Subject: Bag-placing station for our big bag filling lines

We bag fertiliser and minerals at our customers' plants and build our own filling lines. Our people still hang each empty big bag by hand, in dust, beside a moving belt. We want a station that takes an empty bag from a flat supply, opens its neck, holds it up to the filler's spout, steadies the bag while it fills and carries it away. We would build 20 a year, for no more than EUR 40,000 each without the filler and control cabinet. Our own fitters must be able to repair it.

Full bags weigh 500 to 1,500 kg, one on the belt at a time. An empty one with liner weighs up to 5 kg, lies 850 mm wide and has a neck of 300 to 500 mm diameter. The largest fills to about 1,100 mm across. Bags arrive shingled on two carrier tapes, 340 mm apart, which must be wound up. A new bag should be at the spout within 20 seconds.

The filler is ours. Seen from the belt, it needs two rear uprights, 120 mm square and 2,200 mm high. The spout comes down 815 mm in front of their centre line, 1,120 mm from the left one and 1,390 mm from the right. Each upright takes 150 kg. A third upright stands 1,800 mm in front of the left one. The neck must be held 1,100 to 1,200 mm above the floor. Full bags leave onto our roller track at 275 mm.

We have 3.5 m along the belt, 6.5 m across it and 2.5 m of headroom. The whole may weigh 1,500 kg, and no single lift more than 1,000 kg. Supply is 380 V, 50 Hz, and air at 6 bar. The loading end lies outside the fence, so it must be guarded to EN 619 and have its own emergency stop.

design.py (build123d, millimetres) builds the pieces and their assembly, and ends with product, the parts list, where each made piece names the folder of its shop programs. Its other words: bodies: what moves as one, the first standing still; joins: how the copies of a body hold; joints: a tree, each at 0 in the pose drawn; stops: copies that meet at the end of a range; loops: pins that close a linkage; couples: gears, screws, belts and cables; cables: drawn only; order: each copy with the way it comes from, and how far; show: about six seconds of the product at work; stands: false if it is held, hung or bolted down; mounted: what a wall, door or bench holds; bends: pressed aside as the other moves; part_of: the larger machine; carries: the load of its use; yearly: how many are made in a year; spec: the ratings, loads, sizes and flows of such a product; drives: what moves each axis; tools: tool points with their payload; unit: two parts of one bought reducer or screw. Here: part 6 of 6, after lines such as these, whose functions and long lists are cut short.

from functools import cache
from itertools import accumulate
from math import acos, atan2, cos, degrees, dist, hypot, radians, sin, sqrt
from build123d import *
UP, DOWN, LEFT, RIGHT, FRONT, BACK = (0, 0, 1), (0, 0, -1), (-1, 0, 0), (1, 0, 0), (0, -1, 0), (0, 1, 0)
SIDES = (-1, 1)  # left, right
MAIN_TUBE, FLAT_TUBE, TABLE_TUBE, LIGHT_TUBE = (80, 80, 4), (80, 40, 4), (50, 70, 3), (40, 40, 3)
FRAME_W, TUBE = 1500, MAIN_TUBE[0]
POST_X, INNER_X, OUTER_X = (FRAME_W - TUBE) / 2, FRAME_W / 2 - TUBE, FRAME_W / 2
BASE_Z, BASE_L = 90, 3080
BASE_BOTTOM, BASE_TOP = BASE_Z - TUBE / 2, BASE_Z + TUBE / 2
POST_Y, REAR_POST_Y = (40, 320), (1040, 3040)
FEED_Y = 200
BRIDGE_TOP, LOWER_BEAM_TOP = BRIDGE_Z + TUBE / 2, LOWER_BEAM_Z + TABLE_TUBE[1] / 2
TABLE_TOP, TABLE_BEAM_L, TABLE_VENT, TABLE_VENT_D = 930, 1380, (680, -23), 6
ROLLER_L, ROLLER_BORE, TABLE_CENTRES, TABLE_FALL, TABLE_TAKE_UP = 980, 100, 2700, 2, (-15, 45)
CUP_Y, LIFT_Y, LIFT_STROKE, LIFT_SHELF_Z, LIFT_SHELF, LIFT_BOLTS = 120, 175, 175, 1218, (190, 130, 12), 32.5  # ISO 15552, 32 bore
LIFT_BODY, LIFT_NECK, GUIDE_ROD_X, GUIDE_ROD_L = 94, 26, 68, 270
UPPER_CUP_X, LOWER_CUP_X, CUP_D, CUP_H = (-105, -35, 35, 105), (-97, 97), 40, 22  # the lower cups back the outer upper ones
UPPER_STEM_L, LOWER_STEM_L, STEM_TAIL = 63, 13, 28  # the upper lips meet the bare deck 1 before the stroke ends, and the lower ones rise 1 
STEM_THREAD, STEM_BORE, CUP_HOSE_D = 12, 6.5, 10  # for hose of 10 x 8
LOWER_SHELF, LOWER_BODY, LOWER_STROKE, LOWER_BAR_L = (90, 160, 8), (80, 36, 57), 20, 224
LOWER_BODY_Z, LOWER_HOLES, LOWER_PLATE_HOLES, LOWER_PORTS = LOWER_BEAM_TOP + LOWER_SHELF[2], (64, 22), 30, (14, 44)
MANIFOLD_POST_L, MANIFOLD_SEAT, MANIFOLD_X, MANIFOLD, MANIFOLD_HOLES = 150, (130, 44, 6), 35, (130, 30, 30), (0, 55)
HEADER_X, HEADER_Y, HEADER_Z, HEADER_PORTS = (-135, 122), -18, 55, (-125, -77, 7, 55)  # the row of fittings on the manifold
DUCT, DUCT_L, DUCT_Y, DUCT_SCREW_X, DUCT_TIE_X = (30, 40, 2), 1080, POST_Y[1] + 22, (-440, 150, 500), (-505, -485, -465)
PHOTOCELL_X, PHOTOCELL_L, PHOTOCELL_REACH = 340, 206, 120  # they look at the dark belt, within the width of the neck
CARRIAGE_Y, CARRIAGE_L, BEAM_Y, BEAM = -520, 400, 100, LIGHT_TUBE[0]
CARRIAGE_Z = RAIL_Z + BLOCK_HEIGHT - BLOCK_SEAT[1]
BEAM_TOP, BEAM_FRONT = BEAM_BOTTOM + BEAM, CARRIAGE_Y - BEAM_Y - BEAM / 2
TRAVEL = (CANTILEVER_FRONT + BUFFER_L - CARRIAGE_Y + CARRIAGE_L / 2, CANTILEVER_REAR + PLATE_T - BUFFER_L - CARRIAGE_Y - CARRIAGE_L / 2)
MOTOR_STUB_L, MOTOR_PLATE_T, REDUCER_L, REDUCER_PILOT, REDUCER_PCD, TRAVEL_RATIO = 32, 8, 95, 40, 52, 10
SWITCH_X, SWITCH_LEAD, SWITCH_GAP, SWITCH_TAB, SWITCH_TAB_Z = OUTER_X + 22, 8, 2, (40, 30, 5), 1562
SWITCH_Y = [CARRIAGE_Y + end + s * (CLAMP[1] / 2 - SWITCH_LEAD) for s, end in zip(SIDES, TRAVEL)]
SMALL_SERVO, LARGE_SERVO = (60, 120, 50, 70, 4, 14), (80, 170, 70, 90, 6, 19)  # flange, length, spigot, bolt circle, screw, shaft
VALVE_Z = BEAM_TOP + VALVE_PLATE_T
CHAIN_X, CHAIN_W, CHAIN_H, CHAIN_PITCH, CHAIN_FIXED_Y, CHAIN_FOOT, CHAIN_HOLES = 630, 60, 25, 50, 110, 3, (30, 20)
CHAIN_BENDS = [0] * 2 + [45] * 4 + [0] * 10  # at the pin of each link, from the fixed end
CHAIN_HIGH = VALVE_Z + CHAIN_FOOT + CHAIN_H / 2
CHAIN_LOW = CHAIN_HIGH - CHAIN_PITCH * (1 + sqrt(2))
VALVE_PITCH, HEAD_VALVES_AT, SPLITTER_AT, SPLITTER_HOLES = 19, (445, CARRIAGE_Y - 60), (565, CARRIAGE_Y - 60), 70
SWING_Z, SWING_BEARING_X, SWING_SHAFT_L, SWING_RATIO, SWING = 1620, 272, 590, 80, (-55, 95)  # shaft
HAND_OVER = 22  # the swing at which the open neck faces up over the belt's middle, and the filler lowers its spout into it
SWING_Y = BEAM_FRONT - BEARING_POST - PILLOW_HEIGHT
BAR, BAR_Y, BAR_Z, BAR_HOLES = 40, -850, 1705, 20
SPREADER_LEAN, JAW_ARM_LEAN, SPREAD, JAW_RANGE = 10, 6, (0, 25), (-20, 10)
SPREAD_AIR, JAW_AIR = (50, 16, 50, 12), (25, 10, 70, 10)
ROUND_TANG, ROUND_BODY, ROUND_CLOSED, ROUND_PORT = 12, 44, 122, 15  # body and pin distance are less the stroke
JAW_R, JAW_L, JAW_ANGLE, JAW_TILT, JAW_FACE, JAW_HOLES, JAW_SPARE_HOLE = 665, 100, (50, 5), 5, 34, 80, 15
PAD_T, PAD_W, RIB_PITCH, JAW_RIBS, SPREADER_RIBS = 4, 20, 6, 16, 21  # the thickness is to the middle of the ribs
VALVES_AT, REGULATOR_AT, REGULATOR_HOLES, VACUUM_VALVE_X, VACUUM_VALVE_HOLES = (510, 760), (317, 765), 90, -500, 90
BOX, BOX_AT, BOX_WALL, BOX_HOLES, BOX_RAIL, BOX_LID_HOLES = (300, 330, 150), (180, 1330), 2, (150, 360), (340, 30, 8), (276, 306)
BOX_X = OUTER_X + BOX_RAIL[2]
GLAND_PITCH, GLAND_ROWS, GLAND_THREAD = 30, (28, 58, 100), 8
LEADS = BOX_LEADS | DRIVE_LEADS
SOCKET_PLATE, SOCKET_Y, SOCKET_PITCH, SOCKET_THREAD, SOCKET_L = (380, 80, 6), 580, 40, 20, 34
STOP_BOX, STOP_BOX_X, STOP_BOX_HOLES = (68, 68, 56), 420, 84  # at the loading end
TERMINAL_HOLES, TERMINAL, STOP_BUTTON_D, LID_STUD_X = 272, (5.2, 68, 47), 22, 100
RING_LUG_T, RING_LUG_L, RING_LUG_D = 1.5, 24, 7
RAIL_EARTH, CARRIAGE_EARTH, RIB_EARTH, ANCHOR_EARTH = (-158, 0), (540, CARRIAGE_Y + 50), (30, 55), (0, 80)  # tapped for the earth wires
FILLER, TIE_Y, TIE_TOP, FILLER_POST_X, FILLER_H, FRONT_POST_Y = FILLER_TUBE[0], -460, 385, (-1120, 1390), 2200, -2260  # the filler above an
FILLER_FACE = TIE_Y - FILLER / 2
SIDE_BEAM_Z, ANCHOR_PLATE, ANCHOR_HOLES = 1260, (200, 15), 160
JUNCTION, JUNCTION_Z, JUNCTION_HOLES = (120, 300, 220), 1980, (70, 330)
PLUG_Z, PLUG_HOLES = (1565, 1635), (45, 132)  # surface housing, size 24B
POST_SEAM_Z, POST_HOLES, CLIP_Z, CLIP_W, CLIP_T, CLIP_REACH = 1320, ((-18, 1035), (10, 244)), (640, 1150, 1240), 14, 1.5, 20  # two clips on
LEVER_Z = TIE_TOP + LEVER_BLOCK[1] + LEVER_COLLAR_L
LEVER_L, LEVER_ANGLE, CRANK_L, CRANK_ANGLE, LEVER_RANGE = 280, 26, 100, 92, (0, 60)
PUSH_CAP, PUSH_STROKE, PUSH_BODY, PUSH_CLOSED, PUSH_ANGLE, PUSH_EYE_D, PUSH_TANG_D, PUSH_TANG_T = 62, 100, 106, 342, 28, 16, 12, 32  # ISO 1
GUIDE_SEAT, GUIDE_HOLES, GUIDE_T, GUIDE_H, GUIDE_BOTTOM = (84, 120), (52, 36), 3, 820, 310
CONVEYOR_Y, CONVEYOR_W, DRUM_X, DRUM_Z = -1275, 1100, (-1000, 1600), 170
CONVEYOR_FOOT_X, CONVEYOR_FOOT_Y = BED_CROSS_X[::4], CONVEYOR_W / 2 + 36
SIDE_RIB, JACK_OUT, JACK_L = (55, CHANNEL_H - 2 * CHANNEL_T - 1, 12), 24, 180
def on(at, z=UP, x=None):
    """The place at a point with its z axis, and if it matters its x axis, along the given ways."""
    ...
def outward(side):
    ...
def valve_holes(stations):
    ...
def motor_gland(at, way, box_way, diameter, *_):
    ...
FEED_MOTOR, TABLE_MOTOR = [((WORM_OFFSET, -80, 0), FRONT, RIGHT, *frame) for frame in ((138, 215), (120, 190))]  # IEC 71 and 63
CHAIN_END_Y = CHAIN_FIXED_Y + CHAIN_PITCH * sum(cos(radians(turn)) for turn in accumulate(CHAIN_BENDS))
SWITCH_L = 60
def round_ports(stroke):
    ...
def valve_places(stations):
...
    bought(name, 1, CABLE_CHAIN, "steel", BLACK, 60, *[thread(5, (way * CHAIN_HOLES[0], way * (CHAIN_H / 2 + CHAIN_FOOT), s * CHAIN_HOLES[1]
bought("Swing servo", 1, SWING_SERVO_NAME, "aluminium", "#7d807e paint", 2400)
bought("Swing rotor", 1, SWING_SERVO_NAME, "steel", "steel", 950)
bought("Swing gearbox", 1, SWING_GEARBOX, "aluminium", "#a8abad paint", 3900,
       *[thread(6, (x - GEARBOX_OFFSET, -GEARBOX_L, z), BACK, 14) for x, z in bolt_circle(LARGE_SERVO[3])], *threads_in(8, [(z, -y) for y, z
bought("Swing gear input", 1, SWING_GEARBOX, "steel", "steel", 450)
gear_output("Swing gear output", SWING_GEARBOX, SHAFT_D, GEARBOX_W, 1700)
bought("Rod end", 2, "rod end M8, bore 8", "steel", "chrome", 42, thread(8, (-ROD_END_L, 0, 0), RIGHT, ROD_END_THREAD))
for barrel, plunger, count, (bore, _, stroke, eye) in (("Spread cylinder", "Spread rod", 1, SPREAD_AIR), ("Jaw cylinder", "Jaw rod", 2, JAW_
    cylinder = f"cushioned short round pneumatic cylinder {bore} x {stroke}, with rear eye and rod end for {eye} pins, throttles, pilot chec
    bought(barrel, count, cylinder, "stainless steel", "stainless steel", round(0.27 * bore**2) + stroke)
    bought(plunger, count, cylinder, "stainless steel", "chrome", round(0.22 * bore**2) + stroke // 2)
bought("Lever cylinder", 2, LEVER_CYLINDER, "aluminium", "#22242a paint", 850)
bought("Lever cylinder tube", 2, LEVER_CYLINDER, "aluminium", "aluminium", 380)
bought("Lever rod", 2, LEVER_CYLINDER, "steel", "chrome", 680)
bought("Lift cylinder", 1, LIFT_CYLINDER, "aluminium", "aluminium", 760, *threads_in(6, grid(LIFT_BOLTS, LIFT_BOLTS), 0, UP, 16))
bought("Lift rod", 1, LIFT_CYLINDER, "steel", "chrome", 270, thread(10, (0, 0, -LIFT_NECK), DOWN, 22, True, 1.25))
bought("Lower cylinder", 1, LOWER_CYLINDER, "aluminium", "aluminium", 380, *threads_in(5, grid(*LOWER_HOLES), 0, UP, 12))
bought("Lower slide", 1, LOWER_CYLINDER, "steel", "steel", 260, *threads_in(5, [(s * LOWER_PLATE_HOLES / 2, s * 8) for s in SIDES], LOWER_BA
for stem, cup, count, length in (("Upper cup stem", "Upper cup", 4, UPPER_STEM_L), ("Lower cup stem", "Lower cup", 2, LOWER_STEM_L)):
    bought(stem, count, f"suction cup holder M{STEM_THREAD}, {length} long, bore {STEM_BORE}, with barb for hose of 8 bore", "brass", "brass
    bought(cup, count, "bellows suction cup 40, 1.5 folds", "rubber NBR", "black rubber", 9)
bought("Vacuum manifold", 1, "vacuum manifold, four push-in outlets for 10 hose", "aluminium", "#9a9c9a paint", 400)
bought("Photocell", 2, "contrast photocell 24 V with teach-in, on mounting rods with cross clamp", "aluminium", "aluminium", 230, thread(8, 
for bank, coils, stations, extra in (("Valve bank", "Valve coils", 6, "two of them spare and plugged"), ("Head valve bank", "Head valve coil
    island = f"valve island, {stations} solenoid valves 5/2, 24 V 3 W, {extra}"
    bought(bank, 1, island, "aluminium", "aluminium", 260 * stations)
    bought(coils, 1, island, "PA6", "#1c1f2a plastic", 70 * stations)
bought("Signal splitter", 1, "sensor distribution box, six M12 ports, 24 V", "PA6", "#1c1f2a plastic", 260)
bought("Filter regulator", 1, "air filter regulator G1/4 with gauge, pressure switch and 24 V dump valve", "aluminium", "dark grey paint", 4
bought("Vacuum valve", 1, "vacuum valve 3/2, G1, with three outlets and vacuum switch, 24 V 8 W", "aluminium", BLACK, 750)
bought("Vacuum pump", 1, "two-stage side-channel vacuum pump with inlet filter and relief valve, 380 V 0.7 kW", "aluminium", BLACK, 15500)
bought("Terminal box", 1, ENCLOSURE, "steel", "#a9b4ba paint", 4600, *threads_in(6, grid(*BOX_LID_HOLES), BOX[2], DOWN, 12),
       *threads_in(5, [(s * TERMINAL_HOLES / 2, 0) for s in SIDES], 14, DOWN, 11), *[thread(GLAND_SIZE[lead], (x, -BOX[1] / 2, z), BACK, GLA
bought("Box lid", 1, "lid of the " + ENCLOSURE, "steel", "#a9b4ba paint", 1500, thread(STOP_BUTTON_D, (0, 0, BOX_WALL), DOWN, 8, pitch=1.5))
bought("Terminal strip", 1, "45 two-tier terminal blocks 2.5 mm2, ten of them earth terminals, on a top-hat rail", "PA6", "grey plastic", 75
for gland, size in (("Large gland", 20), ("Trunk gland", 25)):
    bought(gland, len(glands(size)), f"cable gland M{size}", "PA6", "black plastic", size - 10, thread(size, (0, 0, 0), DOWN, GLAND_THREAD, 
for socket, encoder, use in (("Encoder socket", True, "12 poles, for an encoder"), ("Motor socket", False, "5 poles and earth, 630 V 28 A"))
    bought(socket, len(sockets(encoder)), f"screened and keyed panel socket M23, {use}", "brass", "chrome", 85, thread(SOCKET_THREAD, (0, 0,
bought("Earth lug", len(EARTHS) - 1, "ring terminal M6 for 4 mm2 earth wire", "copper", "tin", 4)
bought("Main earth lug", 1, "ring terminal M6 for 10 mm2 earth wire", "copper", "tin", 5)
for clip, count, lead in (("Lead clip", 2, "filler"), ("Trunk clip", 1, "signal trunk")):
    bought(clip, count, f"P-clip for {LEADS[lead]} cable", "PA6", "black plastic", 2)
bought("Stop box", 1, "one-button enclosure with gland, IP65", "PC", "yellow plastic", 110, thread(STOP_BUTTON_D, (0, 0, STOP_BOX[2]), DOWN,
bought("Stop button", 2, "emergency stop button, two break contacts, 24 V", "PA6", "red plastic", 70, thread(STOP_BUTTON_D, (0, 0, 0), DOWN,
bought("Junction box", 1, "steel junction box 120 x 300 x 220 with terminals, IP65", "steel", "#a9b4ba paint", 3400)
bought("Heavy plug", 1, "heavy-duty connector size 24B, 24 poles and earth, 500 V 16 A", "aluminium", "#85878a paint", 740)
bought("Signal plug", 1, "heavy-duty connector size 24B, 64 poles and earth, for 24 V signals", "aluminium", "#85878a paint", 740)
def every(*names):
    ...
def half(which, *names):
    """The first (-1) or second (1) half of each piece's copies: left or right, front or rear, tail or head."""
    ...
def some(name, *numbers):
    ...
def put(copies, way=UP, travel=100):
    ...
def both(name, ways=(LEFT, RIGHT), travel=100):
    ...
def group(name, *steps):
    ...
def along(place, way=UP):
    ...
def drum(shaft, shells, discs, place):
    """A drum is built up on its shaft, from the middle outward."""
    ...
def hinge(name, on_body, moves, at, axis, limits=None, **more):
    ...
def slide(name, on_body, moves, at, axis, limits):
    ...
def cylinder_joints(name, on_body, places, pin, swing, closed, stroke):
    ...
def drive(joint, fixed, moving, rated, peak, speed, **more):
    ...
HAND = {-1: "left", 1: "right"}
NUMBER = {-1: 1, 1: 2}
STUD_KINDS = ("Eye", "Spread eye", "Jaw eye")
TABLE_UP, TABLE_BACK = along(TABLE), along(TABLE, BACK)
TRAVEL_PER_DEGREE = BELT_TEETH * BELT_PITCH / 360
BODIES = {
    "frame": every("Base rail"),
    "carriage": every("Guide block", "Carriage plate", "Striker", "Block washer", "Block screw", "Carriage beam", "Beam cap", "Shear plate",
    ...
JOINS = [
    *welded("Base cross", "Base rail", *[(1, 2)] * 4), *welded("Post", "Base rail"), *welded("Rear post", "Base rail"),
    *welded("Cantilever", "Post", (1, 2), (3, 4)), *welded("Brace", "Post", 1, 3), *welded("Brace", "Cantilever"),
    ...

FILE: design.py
JOINTS = [
    slide("travel", "frame", "carriage", (0, CARRIAGE_Y, CARRIAGE_Z), BACK, TRAVEL),
    hinge("drive pulley", "frame", "drive pulley", DRIVE_PULLEY.position, LEFT),
    hinge("travel rotor", "frame", "travel rotor", TRAVEL_SERVO.position, LEFT),
    hinge("idler", "frame", "idler", IDLER.position, LEFT),
    *[hinge(f"chain {k + 1}", f"chain {k}" if k else "frame", f"chain {k + 1}", CHAIN[k].position, RIGHT, (-bend, 50 - bend), limp=True) for k, bend in enumerate(CHAIN_BENDS)],
    hinge("swing", "carriage", "head", SWING_AXIS.position, LEFT, SWING),
    hinge("swing rotor", "carriage", "swing rotor", SWING_SERVO.position, BACK),
    hinge("spread", "head", "right spreader", SPREADER[1].position, FRONT, SPREAD, after={"left jaw": JAW_RANGE[0], "right jaw": JAW_RANGE[0]}),
    hinge("left spreader", "head", "left spreader", SPREADER[-1].position, BACK, (0, 28)),
    hinge("link", "left spreader", "link", LINK[0].position, BACK, (-30, 0)),
    *cylinder_joints("spread", "head", SPREAD_CYLINDER, BACK, (-10, 10), ROUND_CLOSED + SPREAD_AIR[2], SPREAD_AIR[2]),
    *[hinge(f"{HAND[s]} jaw", "head", f"{HAND[s]} jaw", JAW_ARM[s].position, (0, s, 0), JAW_RANGE) for s in SIDES],
    *[joint for s in SIDES for joint in cylinder_joints(f"{HAND[s]} jaw", "head", JAW_CYLINDER[s], (0, s, 0), (-20, 10), ROUND_CLOSED + JAW_AIR[2], JAW_AIR[2])],
    slide("upper cups", "frame", "upper cups", LIFT.position, DOWN, (0, LIFT_STROKE)),
    slide("lower cups", "frame", "lower cups", LOWER.position, UP, (0, LOWER_STROKE)),
    *[hinge(f"{HAND[s]} lever", "frame", f"{HAND[s]} lever", at_lever(s, (0, 0), LEVER_Z), (0, 0, -s), LEVER_RANGE) for s in SIDES],
    *[joint for s in SIDES for joint in cylinder_joints(f"{HAND[s]} lever", "frame", PUSH_CYLINDER[s], (0, 0, s), (-1, 4), PUSH_CLOSED, PUSH_STROKE)],
    hinge("feed", "frame", "feed shaft", FEED_AXIS.position, RIGHT),
    *[hinge(f"{end} table shaft", "frame", f"{end} table shaft", place.position, RIGHT) for end, place in (("front", HEAD_ROLLER), ("rear", TAIL_ROLLER))],
    hinge("belt", "frame", "head drum", DRUM_ENDS[2].position, BACK),
    hinge("tail drum", "frame", "tail drum", DRUM_ENDS[0].position, BACK),
]

# Cylinders at 6 bar: rated when pulling on their shortest lever, peak when pushing on their longest. Motors after their gearing's losses.
# The jaws' figures are those for opening. They close at 5.5 bar, set on their valves' regulators, so that they do not push the spreaders back; each pinches the neck with 50 N.
DRIVES = [
    drive("travel", "Travel servo-1", "Travel rotor-1", 335, 1000, 500),
    drive("swing", "Swing servo-1", "Swing rotor-1", 170, 400, 90, brake=True),
    drive("spread", "Spread cylinder-1", "Spread rod-1", 107, 134, 100),
    *[drive(f"{HAND[s]} jaw", f"Jaw cylinder-{NUMBER[s]}", f"Jaw rod-{NUMBER[s]}", 29, 34, 100) for s in SIDES],
    drive("upper cups", "Lift cylinder-1", "Lift rod-1", 415, 480, 300),
    drive("lower cups", "Lower cylinder-1", "Lower slide-1", 140, 188, 200),
    *[drive(f"{HAND[s]} lever", f"Lever cylinder-{NUMBER[s]}", f"Lever rod-{NUMBER[s]}", 85, 117, 90) for s in SIDES],
    drive("feed", "Feed gearmotor-1", "Feed gear output-1", 85, 150, 85),
    drive("front table shaft", "Table gearmotor-1", "Table gear output-1", 33, 60, 205),
    drive("belt", "Belt gearmotor-1", "Belt gear output-1", 1080, 2000, 105),
]

ORDER = [
    # station frame
    *put("Base rail"), *put("Base cross"), *put("Post"), *put("Rear post"), *put("Post tie", UP, 400), *put("Side tie"), *put("Lower beam", FRONT), *put("Deck cross", FRONT), *put("Table beam", FRONT),
    *put("Tail beam", BACK), *put("Crush tube", TABLE_BACK), *put("Head cheek"), *put(every("Table stub", "Tail cheek"), TABLE_UP), *put("Table rail", TABLE_UP), *put("Table cross", TABLE_UP),
    *put("Bridge", UP, 400), *put("Cantilever"), *put("Brace", (0, -1, -1)),
    *put(some("Tube cap", 1, 2), FRONT), *put(some("Tube cap", 3, 4), BACK), *put(half(1, "Tube cap")), *put(some("Table cap", 1), LEFT), *put(some("Table cap", 2), RIGHT), *put(some("Table cap", 3, 4, 5, 6), TABLE_UP),
    *put("Cantilever cap", BACK), *put(half(-1, "Foot pad"), DOWN, 30), *put("Rail pad"), *put("End plate", FRONT), *put("Idler plate", FRONT), *put("Motor stub", LEFT), *put("Motor plate", LEFT),
    *put("Switch tab", RIGHT), *put("Chain tray"), *put("Box rail", RIGHT), *put("Pump shelf", LEFT), *put("Socket plate"), *put(some("Torque lug", 1)), *put("Bearing stand"), *put("Bearing seat"),
    *put("Lift shelf", FRONT), *put("Lower shelf", BACK, 200), *put("Manifold post"), *put("Manifold seat"),
    # filler frame
    *put("Anchor plate"), *put("Left filler post"), *put("Right filler post"), *put("Upper filler post"), *put("Front filler post"), *put("Tie", FRONT, 200), *put("Side beam"), *put("Upper side beam"),
    *put(some("Filler cap", 1, 2)), *put(some("Filler cap", 3), FRONT), *put("Upper beam cap", FRONT), *put("Lever block"),
    # conveyor frame
    *put(half(1, "Foot pad")), *put("Conveyor leg"), *put("Conveyor side"), *put("Bed cross"), *put("Slider bed"), *both("Side rib", (FRONT, BACK)), *put("Reaction plate", FRONT), *put("Flange screw"),
    *group("feet", put("Levelling foot"), put("Foot nut")), *put(["@feet"], DOWN),
    *put(some("Beam rivet nut", 1, 2, 3, 4), FRONT, 30), *put(some("Beam rivet nut", 5, 6), UP, 30), *put(every("Deck rivet nut", "Duct rivet nut", "Tie rivet nut", "Spacer rivet nut")), *put("Photocell rivet nut", DOWN),
    *put(every("Bed rivet nut", "Bag guide rivet nut"), TABLE_UP), *put("Stop box rivet nut", TABLE_BACK),
    # magazine feed
    *group("feed drive", put("Feed shaft"), put("Feed gear key"), put(every("Feed gearmotor", "Feed gear output"), RIGHT, 400), put("Feed gear set screw", DOWN, 20),
           put(["Torque bush-1", "Torque bush core-1"], RIGHT, 30), put("Feed hub key"),
           *[step for s in SIDES for step in (
               put([f"Feed wheel-{2 if s < 0 else 3}"], outward(s), 200), put(half(s, "Feed hub"), outward(s), 200), put([f"Feed wheel-{1 if s < 0 else 4}"], outward(s), 200))],
           *[put(some(name, *[k + n for k in (1, 2, 3, 4, 9, 10, 11, 12)]), way, 30) for name in ("Wheel washer", "Wheel screw") for n, way in ((0, LEFT), (4, RIGHT))], put("Hub set screw", UP, 150),
           *[put(half(s, "Feed bearing", "Feed bearing ring"), outward(s)) for s in SIDES], put("Feed ring screw")),
    *put(["@feed drive"], UP, 150), *put("Feed bearing washer"), *put("Feed bearing screw"), *put(some("Torque screw", 1), LEFT, 60),
    # lower suction head
    *put(every("Lower cylinder", "Lower slide"), UP, 250), *put("Lower cylinder screw", DOWN), *put("Lower cup bar"), *put("Lower bar screw"), *put("Lower cup stem"), *put("Lower cup"),
    {"put": every("Vacuum valve"), "path": [[100, 0, 0], [0, 100, 0]]}, *put("Vacuum valve screw", UP, 30),
    # bag table; its belt is threaded open and closed with the pin of its lacing
    *[step for s in SIDES for step in group(f"{HAND[s]} table bearing", put(half(s, "Table bearing", "Table bearing ring")), put(half(s, "Table bearing washer"), outward(s)), put(half(s, "Table bearing screw"), outward(s)),
                                            put(half(s, "Table nut washer"), outward(-s)), put(half(s, "Table bearing nut"), outward(-s)))],
    *group("head roller", *drum("Table shaft-1", every("Roller shell"), every("Roller disc"), HEAD_ROLLER), *[put([f"@{HAND[s]} table bearing"], outward(s), 200) for s in SIDES], put("Table ring screw"),
           put("Table gear key"), put(every("Table gearmotor", "Table gear output"), LEFT, 150), put("Table gear set screw", DOWN, 20), put(["Torque bush-2", "Torque bush core-2"], RIGHT, 30)),
    {"put": ["@head roller"], "path": [[0, 0, 120], [0, 600, 0], [0, 0, 600]]}, *put(some("Torque screw", 2), LEFT), *put("Table bed", TABLE_UP, 50), *put("Bed screw", TABLE_UP), *put("Bag guide", TABLE_UP), *put("Bag guide screw", TABLE_UP),
    *group("tail roller", put(every("Tail roller", "Tail axle")), both("Nip guard arm"), put("Nip guard", along(TABLE, FRONT)), put("Nip guard screw", along(TABLE, FRONT)), put("Nip guard set screw", TABLE_UP)),
    {"put": ["@tail roller"], "path": [list(Vector(TABLE_BACK) * TABLE_TAKE_UP[0]), list(Vector(TABLE_UP) * 120)]},
    {"put": every("Feed belt"), "in_place": "threaded"}, *put("Tail nut", TABLE_UP), *put("Tail washer", TABLE_BACK), *put("Tail bolt", TABLE_BACK, 200), *put("Tail guard", along(TABLE, DOWN)), *put("Tail guard screw", along(TABLE, DOWN)), *put("Deck", UP, 50), *put("Deck screw"),
    # upper suction head
    *put("Guide sleeve", DOWN), *put(every("Lift cylinder", "Lift rod")), *put("Lift screw", DOWN), *put("Guide rod", UP, 300), *put("Upper cup bar", DOWN), *put("Lift rod nut", DOWN), *put("Guide rod screw", DOWN),
    *put("Upper cup stem", DOWN), *put("Upper cup", DOWN), *put("Cable duct"), *put("Duct screw"), *put("Vacuum manifold"), *put("Manifold screw"), *put("Photocell", DOWN, 30),
    # carriage and travel drive
    *put("Linear rail"), *put("Rail screw"), *put(half(-1, "Guide block"), BACK, 1200), *put(half(1, "Guide block"), BACK, 1200), *put("Rear stop", BACK), *put("Rear stop screw", BACK),
    *put(some("Buffer", 1, 2), BACK, 30), *put(some("Buffer", 3, 4), FRONT, 30), *put("Limit switch"), *both("Switch nut", (UP, DOWN), 60),
    *put(every("Travel reducer", "Travel reducer input", "Travel reducer output"), RIGHT), *put("Reducer screw", LEFT), *put(every("Travel servo", "Travel rotor"), RIGHT), *put("Travel servo screw", RIGHT, 150),
    *put("Pulley key", DOWN), *put("Drive pulley", LEFT), *put("Drive pulley screw"),
    *group("idler", put("Idler axle"), put(every("Idler pulley", "Idler race"), LEFT), both("Idler spacer")), *put(["@idler"]), *put("Draw nut", UP), *put("Draw bolt", FRONT, 120),
    {"put": every("Travel belt"), "in_place": "threaded"},  # laid slack over both pulleys before the outer draw bolt goes in
    *group("carriage", put("Carriage plate"), both("Striker", (FRONT, BACK)), put("Carriage beam"), both("Beam cap"), put("Shear plate", DOWN), put("Bearing post", FRONT), put(some("Torque lug", 2), DOWN), put("Valve plate")),
    *put(["@carriage"], UP, 200), *put("Block washer"), *put("Block screw"), *put("Clamp block", LEFT), *put("Clamp plate", LEFT), *put("Clamp screw"),
    *put("Fixed chain end"), *put("Moving chain end"), *[{"put": [link], "in_place": "opened"} for link in every("Chain link")], *put("Fixed chain screw", DOWN, 30), *put("Moving chain screw", DOWN, 30),  # the links clip into each other
    # swing drive and head
    *[step for s in SIDES for step in group(f"{HAND[s]} side arm", put(half(s, "Side arm")), put(half(s, "Arm hub"), outward(-s)), put(half(s, "Cylinder lug"), outward(s)))],
    *group("torque arm", put("Torque plate"), put(["Torque bush-3", "Torque bush core-3"], LEFT, 30)),
    *group("swing drive", put("Swing shaft"), put("Swing gear key"), put(every("Swing gearbox", "Swing gear input", "Swing gear output"), RIGHT, 400), put("Swing gear set screw", DOWN),
           put(every("Swing servo", "Swing rotor"), BACK), put("Swing servo screw", BACK, 200), put(["@torque arm"], LEFT), put("Gearbox screw", LEFT), put("Side arm key"), *[put([f"@{HAND[s]} side arm"], outward(s)) for s in SIDES],
           put("Cross bar"), both("Cross bar screw"), put("Side arm set screw", DOWN), *[put(half(s, "Swing bearing", "Swing bearing ring"), outward(s)) for s in SIDES], put("Swing ring screw", FRONT, 30)),
    *put(["@swing drive"], DOWN, 250), *put("Swing bearing washer", FRONT), *put("Swing bearing screw", FRONT), *put(some("Torque screw", 3), RIGHT),
    *put("Hanger stub", FRONT), *put("Stub screw", BACK, 70), *put("Hanger", FRONT), *put("Hanger screw", FRONT), *put("Pivot block", DOWN), *put("Pivot block screw"), *put("Pivot pin", FRONT),
    *[step for s in SIDES for step in (
        *group(f"{HAND[s]} jaw", put(half(s, "Jaw arm")), put(half(s, "Jaw sleeve"), BACK), put(half(s, "Jaw lever"), BACK), put(half(s, "Jaw lever screw"), BACK),
               put(half(s, "Jaw"), FRONT), put(half(s, "Jaw washer"), FRONT), put(half(s, "Jaw screw"), FRONT), put(half(s, "Jaw pad"), outward(-s))),
        *put([f"@{HAND[s]} jaw"], FRONT, 150),
        *group(f"{HAND[s]} spreader", put(half(s, "Spreader arm")), put(half(s, "Spreader sleeve"), FRONT), put(half(s, "Spreader pad"), outward(s))), *put([f"@{HAND[s]} spreader"], FRONT))],
    *put("Pivot cap", FRONT), *put("Pivot cap screw", FRONT), *put(every(*[f"{kind} stud" for kind in STUD_KINDS]), FRONT),
    *group("link", put("Link rod"), *[put(half(s, name), along(LINK[0], (s, 0, 0))) for name in ("Link nut", "Rod end") for s in SIDES]), *put(["@link"], FRONT),
    *put(every("Spread cylinder", "Spread rod"), FRONT), *[step for s in SIDES for step in put(half(s, "Jaw cylinder", "Jaw rod"), FRONT, 150)],
    *[step for name in ("washer", "nut") for step in put(every(*[f"{kind} {name}" for kind in STUD_KINDS]), FRONT)],
    # centring levers
    *[step for s in SIDES for step in (*group(f"{HAND[s]} bracket", put(half(s, "Cylinder bracket")), put(half(s, "Bracket boss"))), *put([f"@{HAND[s]} bracket"]))], *put("Bracket bolt"),

    *[step for s in SIDES for step in (
        *group(f"{HAND[s]} lever", put(half(s, "Reach bar")), put(half(s, "Guide seat"), along(GUIDE[s], FRONT)), put(half(s, "Lever")), put(half(s, "Lap screw")), put(half(s, "Lever sleeve", "Crank sleeve"), DOWN),
               put([f"{HAND[s].title()} guide plate-1"], along(GUIDE[s], FRONT)), put(half(s, "Guide plate screw"), along(GUIDE[s], FRONT))),
        *put(half(s, "Lever cylinder", "Lever cylinder tube", "Lever rod")), *put([f"@{HAND[s]} lever"]))],
    *put("Lever pin"), *put("Rear pin"), *put("Rear pin nut", DOWN, 30), *put("Crank pin", DOWN, 80), *put("Crank pin washer"), *put("Crank pin nut"), *put("Guide spacer"), *put("Spacer screw"),
    # conveyor; its belt too is threaded open
    *[step for k, end, shaft in zip(SIDES, ("tail", "head"), every("Tail shaft", "Drive shaft")) for step in (
        *group(f"{end} drum", *drum(shaft, half(k, "Drum shell"), half(k, "Drum disc"), DRIVE_END), [{"put": half(k, "Drum lagging"), "in_place": "wound"}], put([f"Nut plate-{2 + k}"], BACK), put([f"Nut plate-{3 + k}"], FRONT, 300)),
        *put([f"@{end} drum"], outward(k), 300))],
    *[step for n, end in enumerate(DRUM_ENDS) for step in (*put([f"Drum bearing-{n + 1}", f"Drum bearing ring-{n + 1}"], along(end), 250 if n == 3 else 80), *[step for name in ("Drum bearing washer", "Drum bearing screw") for step in put(every(name)[4 * n: 4 * n + 4], along(end))])],
    *both("Drum ring screw"), {"put": every("Conveyor belt"), "in_place": "threaded"}, *[step for s in SIDES for step in put(half(s, "Jack nut"), (0, s, 0))], *[{"put": half(s, "Jack screw"), "path": [[JACK_L, 0, 0], [0, 100 * s, 0]]} for s in SIDES],
    *group("belt drive", put(every("Belt gearmotor", "Belt gear output")), put(every("Reaction bush", "Reaction bush core"), FRONT)),
    *put("Drum key", LEFT, 30), *put(["@belt drive"], FRONT, 200), *put("Belt gear set screw", RIGHT), *put("Reaction screw", FRONT),
    # air, vacuum and electrics
    *put(every("Valve bank", "Valve coils"), FRONT), *put("Valve bank screw", FRONT), *put(every("Head valve bank", "Head valve coils")), *put("Head valve screw"), *put("Signal splitter"), *put("Splitter screw"),
    *put("Filter regulator", FRONT), *put("Regulator screw", FRONT), *put("Vacuum pump"), *put("Pump bolt"),
    *put("Terminal box", RIGHT), *put("Box screw", RIGHT, 200), *put("Terminal strip", RIGHT, 200), *put("Terminal screw", RIGHT, 200), *put(every("Small gland", "Medium gland", "Large gland", "Trunk gland"), DOWN),
    *[{"put": [copy], "path": [list(Vector(along(place)) * 20), list(Vector(along(place, RIGHT)) * 100)]} for copies in (every("Earth lug", "Main earth lug"), every("Earth screw")) for copy, place in zip(copies, EARTHS.values())],
    *put("Box lid", RIGHT), *put("Lid screw", RIGHT), *put(some("Stop button", 1), RIGHT), *put(every("Encoder socket", "Motor socket"), RIGHT),
    *put("Stop box", TABLE_BACK), *put("Stop box screw", TABLE_BACK), *put(some("Stop button", 2), TABLE_BACK),
    *put("Junction box", FRONT), *put("Junction screw", FRONT), *put(every("Heavy plug", "Signal plug"), FRONT), *put("Plug screw", FRONT),
    *put("Lead clip", RIGHT), *put(some("Clip screw", 1, 2), RIGHT), *put("Trunk clip", FRONT), *put(some("Clip screw", 3), FRONT),
]

BEND = 3.2  # radius of every bend in a lead or hose, in diameters
LEAD, POWER, ENCODER, SENSOR, EARTH, AIR, HOSE = "black rubber", "#c8781e plastic", "#4c9a50 plastic", "#55585a plastic", "#8ca828 plastic", "#e4e6e6 plastic", "#8e908c plastic"
BOX_FLOOR, TERMINAL_Z, UNDER_TABLE, DUCT_END = BOX_AT[1] - BOX[1] / 2, BOX_AT[1] - TERMINAL[1] / 2, (LOWER_BEAM_TOP + TABLE_TOP - TABLE_TUBE[1]) / 2, DUCT_L / 2 + 50


def laid(body, d, *corners):
    """Points and headings of a lead that is tied to one body and runs straight from bend to bend."""
    ways = [(Vector(b) - Vector(a)).normalized() for a, b in zip(corners, corners[1:])]
    marks = [(Vector(corners[0]), ways[0])]
    for corner, u, v in zip(corners[1:], ways, ways[1:]):
        back = BEND * d * (u - v).length / (u + v).length
        marks += [(Vector(corner) - u * back, u), (Vector(corner) + v * back, v)] if back > 0.1 else []
    return [mark(body, *pair) for pair in marks + [(Vector(corners[-1]), ways[-1])]]


def mark(body, at, way):
    return [body, [round(v, 1) for v in at], [round(v, 3) for v in way]]


def cable(d, finish, *stretches):
    return {"d": d, "finish": finish, "through": [entry for stretch in stretches for entry in stretch]}


def leaving(port, length):
    return [point(port, 0, 0, 0), point(port, 0, 0, length)]


def entering(port, length):
    return leaving(port, length)[::-1]


def plugged(body, port):
    return [mark(body, port.position, along(port, DOWN))]


def from_box(lead, z=None):
    """From its terminal out through its gland in the terminal box, and down to z or to the floor."""
    x, y, _ = GLANDS[lead].position
    inside = [(BOX_X + 50, y, TERMINAL_Z - 25), (x, y, BOX_FLOOR + 35)] if x > BOX_X + GLAND_ROWS[1] + 1 else []
    return [(BOX_X + 50 if inside else x, y, TERMINAL_Z), *inside, (x, y, z or LEADS[lead] / 2)]


def onward(corners, *moves):
    """Further corners, each reached by changing the coordinates that are named."""
    for move in moves:
        corners = [*corners, tuple(move.get(axis, value) for axis, value in zip("xyz", corners[-1]))]
    return corners


def X(value):
    return {"x": value}


def Y(value):
    return {"y": value}


def Z(value):
    return {"z": value}


def tied(lead, finish, z, *moves):
    """A lead from the terminal box that stays on the frame."""
    return cable(LEADS[lead], finish, laid("frame", LEADS[lead], *onward(from_box(lead, z), *moves)))


def from_socket(lead):
    """A motor's or encoder's own lead, from the back of its socket to the inside of the frame."""
    return leaving(SOCKETS[lead] * on((0, 0, -SOCKET_L), DOWN), 45)


def over_floor(lead, *moves):
    return cable(LEADS[lead], LEAD, laid("frame", LEADS[lead], *onward(from_socket(lead), Z(LEADS[lead] / 2), *moves)))


def up_the_post(lead, x, z):
    """From its socket round to the front of the second post, and up; encoder leads keep their distance from the motors'."""
    return onward(from_socket(lead), Y(POST_Y[1] - TUBE / 2 - (55 if lead.endswith("encoder") else 6)), X(x), Z(z))


def into(port, length):
    """The last moves of a lead, straight into a port."""
    return [dict(zip("xyz", corner)) for corner in entering(port, length)]


def through_chain(d, lane, start, *moves):
    """Up the right front post, through the cable chain, and on over the carriage."""
    x = CHAIN_X + lane
    links = [mark(f"chain {k + 1}", point(place, CHAIN_PITCH / 2, 0, lane), along(place, RIGHT)) for k, place in enumerate(CHAIN[:-1])]
    return [laid("frame", d, *onward(start, X(x), Y(20), Z(CHAIN_LOW), Y(CHAIN_FIXED_Y - CHAIN_HOLES[0]))), links, laid("carriage", d, *onward([(x, CHAIN_END_Y - CHAIN_HOLES[0], CHAIN_HIGH)], *moves))]


def chained(lead, finish, lane, z, *moves):
    """A lead from the terminal box to the carriage."""
    return cable(LEADS[lead], finish, *through_chain(LEADS[lead], lane, from_box(lead, z), *moves))


def valve_port(bank, stations, station, end):
    return bank * Pos(valve_places(stations)[station], (-16, 8)[end], 65)


def to_valves(k):
    """An air tube's start: from the valve bank up and back under the table."""
    return onward(leaving(valve_port(VALVES, 6, k // 2, k % 2), 28 + 7 * (k % 2)), Z(UNDER_TABLE + 7 - 14 * (k % 2)))


def to_duct(y, z):
    """The moves round the back of the right second post, up, and into the duct on the bridge."""
    return [Y(y + 55), X(DUCT_END + z - BRIDGE_TOP), Z(z), Y(y)]


LOOP = [("carriage", (388, BEAM_FRONT - 35, BEAM_TOP), DOWN), ("carriage", (388, BEAM_FRONT - 35, SWING_Z - 120), DOWN), ("head", (322, SWING_Y - 75, SWING_Z - 70), UP), ("head", (322, SWING_Y - 75, SWING_Z), UP)]
HEAD_CYLINDERS = [("left jaw barrel", JAW_CYLINDER[-1][0], JAW_AIR), ("spread barrel", SPREAD_CYLINDER[0], SPREAD_AIR), ("right jaw barrel", JAW_CYLINDER[1][0], JAW_AIR)]


def to_head(station, end):
    """The two air tubes and the switch lead of one cylinder of the head, which hang in one loop from the carriage."""
    barrel, place, (bore, _, stroke, _) = HEAD_CYLINDERS[station]
    d, shift = 4 if end == 2 else 6, Vector(6 * (station - 1), 6 * (1 - end), 0)
    source = SPLITTER * Pos(20 * (station - 1), -14, 62) if end == 2 else valve_port(HEAD_VALVES, 3, station, end)
    port = place * (on((ROUND_BODY, bore / 2 + 1, 0), BACK) if end == 2 else on((round_ports(stroke)[end], bore / 2 + ROUND_PORT, 0), BACK))
    down, low, up, high = [tuple(Vector(at) + (shift if body == "carriage" else Vector(shift.X, -shift.Y))) for body, at, _ in LOOP]
    x, y, z = point(port, 0, 0, 22 if end < 2 else 30)
    over = BAR_Z + 35 + 7 * end
    ways = ([Z(over), X(-high[0] + 10), {"x": x, "y": y + 60, "z": z}, Y(y + 22)], [Z(over), X(60 + 8 * end), Z(z - 25), Y(y + 50)], [Z(over - 60), {"x": x, "y": y + 60, "z": z}, Y(y + 22)])
    return cable(d, SENSOR if end == 2 else AIR, laid("carriage", d, *onward(leaving(source, 30 + 7 * station), {"x": down[0], "y": down[1]}), low), laid("head", d, *onward([up], *ways[station])), plugged(barrel, port))


def to_lever(side, end):
    """The two air tubes and the switch lead of a lever cylinder, over the floor."""
    d, k = 4 if end == 2 else 8, 1 + side + end % 2
    port = PUSH_CYLINDER[side][0] * (on((sum(PUSH_PORTS) / 2, 28, 0), BACK) if end == 2 else on((PUSH_PORTS[end], PUSH_CAP / 2 + 16, 0), BACK))
    start = onward(from_box(f"{HAND[side]} lever", 990 - 4 * side), X(690 + 3 * side), Z(UNDER_TABLE - 20)) if end == 2 else onward(to_valves(k), Y(100 + 9 * k))
    x, y, z = point(port, 0, 0, 70)
    return cable(d, SENSOR if end == 2 else LEAD, laid("frame", d, *onward(start, X(655 - 9 * k - 20 * (end == 2)), Z(d / 2), Y(y), X(x), Z(z - 50))), plugged(f"{HAND[side]} lever barrel", port))


def to_upper_cup(k):
    """The hose bows forward, long enough for the whole stroke."""
    start = point(MANIFOLD_AT, HEADER_PORTS[k], HEADER_Y - 26, HEADER_Z)
    bow = onward([(UPPER_CUP_X[k], 0, BRIDGE_TOP + 80)], Z(BRIDGE_TOP + 10), Y(CUP_Y), Z(point(UPPER_STEMS[k], 0, 0, -STEM_TAIL)[2]))
    return cable(CUP_HOSE_D, AIR, laid("frame", CUP_HOSE_D, *onward([start], Y(CUP_Y - 20))), laid("upper cups", CUP_HOSE_D, *bow))


def to_lower_cup(k):
    """Each hose has an outlet of its own, and runs in front of the cylinder."""
    x, y, z = VACUUM_PORTS[2 + k].position
    run_up = onward([(x, y, z)], X(LOWER_CUP_X[k] - CUP_Y + y - 15), {"x": LOWER_CUP_X[k] - 38, "y": CUP_Y - 29})
    return cable(CUP_HOSE_D, AIR, laid("frame", CUP_HOSE_D, *run_up), plugged("lower cups", LOWER_STEMS[k] * on((0, 0, -STEM_TAIL), DOWN)))


def motor_lead(lead, gland, *moves):
    x, y, _ = point(gland, 0, 0, 4 * LEADS[lead])
    return over_floor(lead, *moves, Y(y), X(x), *into(gland, 4 * LEADS[lead]))


def servo_plug(servo, sizes, encoder):
    return servo * on((sizes[0] / 2 + 14, 0, (14 if encoder else 48) - sizes[1]), RIGHT)


SWING_PLUGS = [servo_plug(SWING_SERVO, LARGE_SERVO, k).position for k in (0, 1)]
TRAVEL_PLUGS = [servo_plug(TRAVEL_SERVO, SMALL_SERVO, k).position for k in (0, 1)]
PLUG_TOP, PLUG_BOTTOM = [[plug * on(at, way) for plug in PLUGS] for at, way in (((0, 74, 76), BACK), ((0, -76, 26), FRONT))]
VACUUM_PORTS = [VACUUM_VALVE * on(at, way) for at, way in (((40, 48, -100), DOWN), ((-53, 48, 24), LEFT), ((78, 58, 24), RIGHT), ((78, 38, 24), RIGHT))]  # pump, manifold, lower cups
AIR_IN, AIR_ON = [VALVES * on((x, y, 12), way) for x, y, way in ((valve_holes(6) / 2 + 22, 15, RIGHT), (-valve_holes(6) / 2 - 22, 0, LEFT))]

EARTH_PORTS = {lead: place * on((RING_LUG_L, 0, RING_LUG_D / 2), RIGHT) for lead, place in EARTHS.items()}
CABINET = {"x": FILLER_POST_X[1] + 300, "y": FILLER_FACE - 70}
CLIPPED = [point(clip, 0, 0, CLIP_T + LEADS[lead] / 2) for clip, lead in zip(CLIPS[1:], ("filler", "signal trunk"))]

# Supply rails. The cabinet with the PLC, drivers and contactors stands apart. Its signal trunk ends at the plug on the right filler post,
# and its motor and encoder cables, one for each, at the sockets on the right base rail.
#   380 V three-phase and earth, 16 A: main switch, two safety contactors, four inverters, each behind its own breaker.
#   230 V and earth, 10 A: behind the same contactors and a breaker each, the two servo drivers.
#   24 V DC, 5 A: the cabinet's power supply, fused at 2 A for valves and brake, and at 2 A for sensors and the stop circuit.
#   Air, 6 bar: from the plant, through the filter regulator and its dump valve. Vacuum, -0.2 bar: the side-channel pump.
# Drives, each by a screened lead of its own that runs unbroken from its socket, with the screen clamped all round at both ends:
#   travel servo, 2.8 A, 8.4 A peak: 400 W driver, orange lead 4 x 0.75 mm2; its encoder: the same driver, green lead; both in the duct.
#   swing servo, 4.8 A, 14 A peak: 750 W driver, lead 4 x 1.5 + 2 x 0.5 mm2, the pair to the brake (0.4 A) from the driver's brake relay;
#     its encoder: the same driver, green lead; both in the cable chain.
#   feed motor, 1.1 A, table motor, 0.7 A, and pump, 1.9 A: an inverter each, leads 4 x 1.5 mm2. Belt motor, 5 A: its inverter, lead 4 x 2.5 mm2.
# 24 V loads, by the signal trunk of 60 x 0.25 mm2 to the terminal box, and from there:
#   valve banks, 0.13 A a coil, vacuum valve and dump valve: PLC outputs, a lead each, the head's in the cable chain.
#   cylinder switches, limit switches, vacuum and pressure switch: PLC inputs, grey leads; the head's by the splitter and the cable chain.
#   stop buttons on the terminal box and at the loading end, which stands outside the line's fence, in series with the cabinet's and with the fence's gate switch:
#     both channels of the safety relay, which drops the contactors, sets the brake and dumps the air; check valves keep the head's grip and the upper cups.
#   junction box of the filler: 24 V and signals, by the heavy plug on the left filler post.
# Earth: a wire of 10 mm2 from the cabinet to the station frame, and each motor by its lead. Bonds of 4 mm2, each on a bare spot with a screw of its own,
#   tie the terminal box, its lid, the carriage, the conveyor and the filler frame to it.
CABLES = [
    # trunks and branches
    cable(17, LEAD, laid("frame", 17, *onward(leaving(PLUG_TOP[1], 70), X(FILLER_POST_X[1] + 120), {"x": FILLER_POST_X[1] + 40, "y": FILLER_FACE - 60, "z": 8.5}, CABINET))),
    tied("signal trunk", LEAD, None, Y(FILLER_FACE - 70), X(FILLER_POST_X[1] - 130), {"x": CLIPPED[1][0], "y": CLIPPED[1][1], "z": 400}, Z(POST_SEAM_Z), *into(PLUG_BOTTOM[1], 150)),
    tied("filler", LEAD, None, X(950), Y(TIE_Y + 130), X(FILLER_POST_X[0] + 130), {"x": CLIPPED[0][0], "z": 450}, {"y": TIE_Y, "z": 580}, Z(SIDE_BEAM_Z + 90),
         {"x": FILLER_POST_X[0] + 100, "y": FILLER_FACE - 26, "z": PLUG_Z[0] - 115}, *into(PLUG_BOTTOM[0], 39)),
    cable(12, LEAD, laid("frame", 12, *leaving(PLUG_TOP[0], 60), *entering(JUNCTION_AT * on((0, -JUNCTION[1] / 2 - 20, 70), FRONT), 60))),
    # stop button and the lid's earth, each with a loop so that the lid comes off
    *[cable(d, finish, laid("frame", d, *onward([(BOX_X + 45, BOX_AT[0] + y, BOX_AT[1] + TERMINAL[1] / 2)], Z(BOX_AT[1] + 140), X(BOX_X + BOX[2] - depth), Z(BOX_AT[1] + radius))))
      for d, finish, y, depth, radius in ((5, SENSOR, 0, 30, 10), (4, EARTH, LID_STUD_X, 7, 3))],
    tied("loading stop", LEAD, BASE_TOP + 4, X(INNER_X - 10), Y(BASE_L - 160), {"x": STOP_BOX_X, "y": BASE_L, "z": 560}, *into(LOADING_STOP * on((0, 1 - STOP_BUTTON_D / 2, STOP_BOX[2] / 2), FRONT), 105)),
    # earth
    cable(6, EARTH, laid("frame", 6, *onward(leaving(EARTH_PORTS["main earth"], 40), X(OUTER_X + 40), Z(3), X(CABINET["x"] + 20), Y(CABINET["y"])))),
    tied("frame earth", EARTH, 1075, Y(EARTH_PORTS["frame earth"].position.Y), *into(EARTH_PORTS["frame earth"], 51)),
    chained("carriage earth", EARTH, 11.4, 1060, Y(CARRIAGE_EARTH[1]), *into(EARTH_PORTS["carriage earth"], 25)),
    tied("conveyor earth", EARTH, None, X(900), Y(point(EARTH_PORTS["conveyor earth"], 0, 0, 50)[1]), X(CONVEYOR_FOOT_X[-1] - 100), Z(EARTH_PORTS["conveyor earth"].position.Z), *into(EARTH_PORTS["conveyor earth"], 50)),
    tied("filler earth", EARTH, None, Y(TIE_Y + 230), X(FILLER_POST_X[1]), *into(EARTH_PORTS["filler earth"], 40)),
    # motors
    motor_lead("belt motor", DRUM_GEAR * motor_gland(*DRUM_MOTOR), X(DRUM_X[1] + 200)),
    motor_lead("feed motor", FEED_AXIS * motor_gland(*FEED_MOTOR)),
    motor_lead("pump", PUMP * motor_gland(*PUMP_MOTOR), X(-780), Z(170)),
    over_floor("table motor", X(30 - INNER_X), Z(260), Y(FEED_Y + 55), X(-POST_X), Z(1010), X(-490), *into(TABLE_GEAR * motor_gland(*TABLE_MOTOR), 51)),
    *[cable(LEADS[lead], finish, laid("frame", LEADS[lead], *onward(up_the_post(lead, OUTER_X + 15, 1068 - 16 * k), *to_duct(DUCT_Y + 8 - 8 * k, BRIDGE_TOP + 11), X(-DUCT_END - 10 - 9 * k), Y(plug.Y - 10), {"x": plug.X, "y": plug.Y, "z": plug.Z - 100}, Z(plug.Z))))
      for k, (lead, finish, plug) in enumerate(zip(("travel motor", "travel encoder"), (POWER, ENCODER), TRAVEL_PLUGS))],
    *[cable(LEADS[lead], finish, *through_chain(LEADS[lead], lane, up_the_post(lead, POST_X + 25, 1104 - 8 * k), Y(plug.Y - 20 * k), X(366 + 4 * k), Z(plug.Z), {"x": 150, "y": plug.Y}, X(plug.X)))
      for k, (lead, finish, lane, plug) in enumerate(zip(("swing motor", "swing encoder"), (LEAD, ENCODER), (-12.3, -21), SWING_PLUGS))],
    # valves and sensors
    chained("splitter", LEAD, -3, 1088, Y(CARRIAGE_Y + 25), {"x": SPLITTER_AT[0], "z": VALVE_Z + 10}, Y(SPLITTER_AT[1] + 27)),
    chained("head valves", LEAD, 5.2, 1072, Y(HEAD_VALVES_AT[1] - 57), {"x": 520, "z": VALVE_Z + 34}, X(HEAD_VALVES_AT[0] + 26.5)),
    tied("valve bank", LEAD, 975, X(700), Z(UNDER_TABLE), X(640), Y(-34), Z(630), X(VALVES_AT[0] + 48), Z(VALVES_AT[1] - 64)),
    *[tied(f"{end} switch", SENSOR, 1110 - 3 * s, Y(3 * s), Z(1400), {"x": SWITCH_X, "z": 1460}, Z(1500 + 3 * s), Y(y), Z(CARRIAGE_Z - SWITCH_GAP - SWITCH_L - 8)) for s, end, y in zip(SIDES, ("front", "rear"), SWITCH_Y)],
    *[tied(f"{HAND[s]} photocell", SENSOR, 1036 - 3 * s, *to_duct(DUCT_Y + 5 * s, BRIDGE_TOP + 34), X(s * PHOTOCELL_X + 40), Z(BRIDGE_TOP + 65), {"x": s * PHOTOCELL_X, "y": DUCT_Y + 30}, Z(1090),
           *into(place * Pos(-PHOTOCELL_REACH, 14, 16 - PHOTOCELL_L), 30)) for s, place in zip(SIDES, PHOTOCELLS)],
    tied("upper cups", SENSOR, 1025, *to_duct(DUCT_Y, BRIDGE_TOP + 28), X(120), Z(LIFT_SHELF_Z + 140), Y(LIFT_Y + 45), X(45), Y(LIFT_Y), X(22)),
    tied("lower cups", SENSOR, 990, X(712), Z(UNDER_TABLE), Y(CUP_Y - 12), X(LOWER_BODY[0] / 2)),
    tied("vacuum valve", SENSOR, 970, X(720), Z(LOWER_BEAM_TOP + 14), X(VACUUM_VALVE_X + 130), Y(25), Z(LOWER_BEAM_TOP + 55), X(VACUUM_VALVE_X + 8)),
    tied("dump valve", SENSOR, 950, X(680), Z(UNDER_TABLE + 15), X(REGULATOR_AT[0]), Y(-27), Z(REGULATOR_AT[1] + 50)),
    # air
    cable(12, LEAD, laid("frame", 12, *onward(leaving(REGULATOR * on((-38, 0, 30), LEFT), 45), Z(670), Y(135), X(590), Z(6), X(FILLER_POST_X[1] + 340), Y(CABINET["y"])))),
    cable(10, AIR, laid("frame", 10, *leaving(REGULATOR * on((38, 0, 30), RIGHT), 15), *entering(AIR_IN, 15))),
    cable(10, LEAD, *through_chain(10, 19.3, onward(leaving(AIR_ON, 40), Z(UNDER_TABLE), Y(230), X(715), Z(1080)), Y(CARRIAGE_Y - 5), {"x": 345, "z": VALVE_Z + 12}, Y(HEAD_VALVES_AT[1] - 15), X(HEAD_VALVES_AT[0] - 60))),
    *[to_head(station, end) for station in range(3) for end in range(3)],
    cable(24, LEAD, [mark(*entry) for entry in LOOP]),  # spiral wrap round the loop
    *[to_lever(s, end) for s in SIDES for end in range(3)],
    *[cable(6, AIR, laid("frame", 6, *onward(to_valves(4 + k), Y(250 + 8 * k), X(700), Z(1130), X(655), *to_duct(DUCT_Y + 7 * s, BRIDGE_TOP + 21), X(200 + 20 * k), Z(BRIDGE_TOP + 70), Y(LIFT_Y + 75), Z(z), X(0), Y(LIFT_Y + 40))))
      for k, (s, z) in enumerate(zip(SIDES, (LIFT_SHELF_Z + LIFT_SHELF[2] + 14, LIFT_SHELF_Z + LIFT_SHELF[2] + LIFT_BODY + LIFT_STROKE - 14)))],
    *[cable(6, AIR, laid("frame", 6, *onward(to_valves(6 + k), Y(CUP_Y + 20), {"x": 300, "z": LOWER_BODY_Z + z}, X(100), *into(LOWER * on((LOWER_BODY[0] / 2 + 14, 0, z), RIGHT), 14)))) for k, z in enumerate(LOWER_PORTS)],
    # vacuum
    cable(32, HOSE, laid("frame", 32, *onward(leaving(PUMP * on((90, PUMP_FILTER[1], 275), RIGHT), 104), Z(172), X(-400)), *entering(VACUUM_PORTS[0], 115))),
    cable(19, "clear", laid("frame", 19, *onward(leaving(VACUUM_PORTS[1], 75), {"y": 112, "z": 900}, Z(1000), {"x": -400, "y": 240, "z": 1310}), *entering(MANIFOLD_AT * on((-MANIFOLD[0] / 2 - 15, 0, MANIFOLD[2] / 2), LEFT), 110))),
    *[to_upper_cup(k) for k in range(4)],
    *[to_lower_cup(k) for k in range(2)],
]


def run(start, end):
    """The carriage travels; for every two pitches that it goes, the bend of the cable chain rolls on by one link."""
    way = 1 if end > start else -1
    return [{"move": {"travel": 2 * CHAIN_PITCH * n, **{f"chain {k + 1}": CHAIN_BENDS[k - n] - CHAIN_BENDS[k] for k in range(1, 11)}}, "seconds": 0.2, "steady": True} for n in range(start + way, end + way, way)]


product = {
    "name": "Bag-placing station of a big bag filling line",
    "yearly": 20,
    "part_of": "automatic big bag filling line",
    "stands": False,
    "mounted": every("Levelling foot", "Anchor plate"),  # anchored to the floor

    "pieces": PIECES,
    "bodies": BODIES,
    "joins": JOINS,
    "joints": JOINTS,
    "drives": DRIVES,
    "loops": [
        {"between": [f"chain {len(CHAIN_BENDS)}", "carriage"], "at": list(CHAIN[-1].position), "axis": list(RIGHT)},
        {"between": ["link", "right spreader"], "at": list(LINK[1].position), "axis": list(BACK)},
        {"between": ["spread rod", "right spreader"], "at": list(SPREAD_CYLINDER[1].position), "axis": list(BACK)},
        *[{"between": [f"{HAND[s]} jaw rod", f"{HAND[s]} jaw"], "at": list(JAW_CYLINDER[s][1].position), "axis": list(BACK)} for s in SIDES],
        *[{"between": [f"{HAND[s]} lever rod", f"{HAND[s]} lever"], "at": list(PUSH_CYLINDER[s][1].position), "axis": list(UP)} for s in SIDES],
    ],
    "couples": [
        {"follows": "drive pulley", "drive": "travel", "ratio": 1 / TRAVEL_PER_DEGREE, "between": ["Drive pulley-1", "Clamp plate-1"], "belt": "Travel belt-1"},  # the clamp plate is fast to the belt's upper run, and the belt is drawn at rest without teeth
        {"follows": "idler", "drive": "drive pulley", "between": ["Idler pulley-1", "Drive pulley-1"], "belt": "Travel belt-1"},
        {"follows": "travel rotor", "drive": "drive pulley", "ratio": TRAVEL_RATIO, "between": ["Travel reducer input-1", "Travel reducer output-1"], "unit": True},
        {"follows": "swing rotor", "drive": "swing", "ratio": SWING_RATIO, "between": ["Swing gear input-1", "Swing gear output-1"], "unit": True},
        {"follows": "rear table shaft", "drive": "front table shaft", "between": ["Tail roller-1", "Roller shell-1"], "belt": "Feed belt-1"},
        {"follows": "tail drum", "drive": "belt", "between": ["Drum lagging-1", "Drum lagging-2"], "belt": "Conveyor belt-1"},
    ],
    "stops": [
        {"joint": "travel", "at": TRAVEL[0], "between": ["Striker-2", "Buffer-2"]},
        {"joint": "travel", "at": TRAVEL[1], "between": ["Striker-4", "Buffer-4"]},
        *[{"joint": "upper cups", "at": at, "between": ["Lift rod-1", "Lift cylinder-1"]} for at in (0, LIFT_STROKE)],
        *[{"joint": "lower cups", "at": at, "between": ["Lower slide-1", "Lower cylinder-1"]} for at in (0, LOWER_STROKE)],
    ],
    "bends": [[cup, "Deck-1"] for cup in every("Upper cup")] + [["Upper cup-1", "Lower cup-1"], ["Upper cup-4", "Lower cup-2"]],
    "tools": [{"on": pad, "at": list(point(JAW[s], -s * (JAW_FACE + PAD_T), PAD_W / 2 - JAW_ANGLE[0], 0)), "payload_kg": 5} for s, pad in zip(SIDES, every("Jaw pad"))],
    "carries": [{"on": ["Slider bed-1"], "newtons": 14700}],  # a full bag, which stands on the belt over the bed
    "cables": CABLES,
    "order": ORDER,
    "show": [
        {"move": {"front table shaft": 135, "feed": 135, "swing": SWING[0] + 1, "left jaw": JAW_RANGE[0], "right jaw": JAW_RANGE[0]}, "seconds": 1.6},
        {"move": {"upper cups": LIFT_STROKE, "lower cups": LOWER_STROKE}, "seconds": 0.6},
        {"move": {"upper cups": 0}, "seconds": 0.6},
        *run(0, 5),
        {"move": {"spread": 20}, "seconds": 0.3},
        {"move": {"left jaw": -9.2, "right jaw": -9.2}, "seconds": 0.3},
        *run(5, -1),
        {"move": {"swing": SWING[1], "lower cups": 0}, "seconds": 1.7},  # draws the bag off the table and over the tie
        {"move": {"swing": HAND_OVER}, "seconds": 0.8},
        {"move": {"left lever": LEVER_RANGE[1], "right lever": LEVER_RANGE[1], "belt": 90}, "seconds": 0.9},
    ],
    "spec": {
        "grams": 1250000,
        "volts": 380,
        "loads": [  # the swing at its rating, and a lever that stalls against a full bag
            {"joint": "swing", "newton_metres": 170},
            {"on": "Right guide plate-1", "newtons": 430, "way": list(along(GUIDE[1], BACK)), "at": list(point(GUIDE[1], 0, -GUIDE_T, GUIDE_BOTTOM + GUIDE_H / 2 - REACH_Z))},
        ],
    },
}
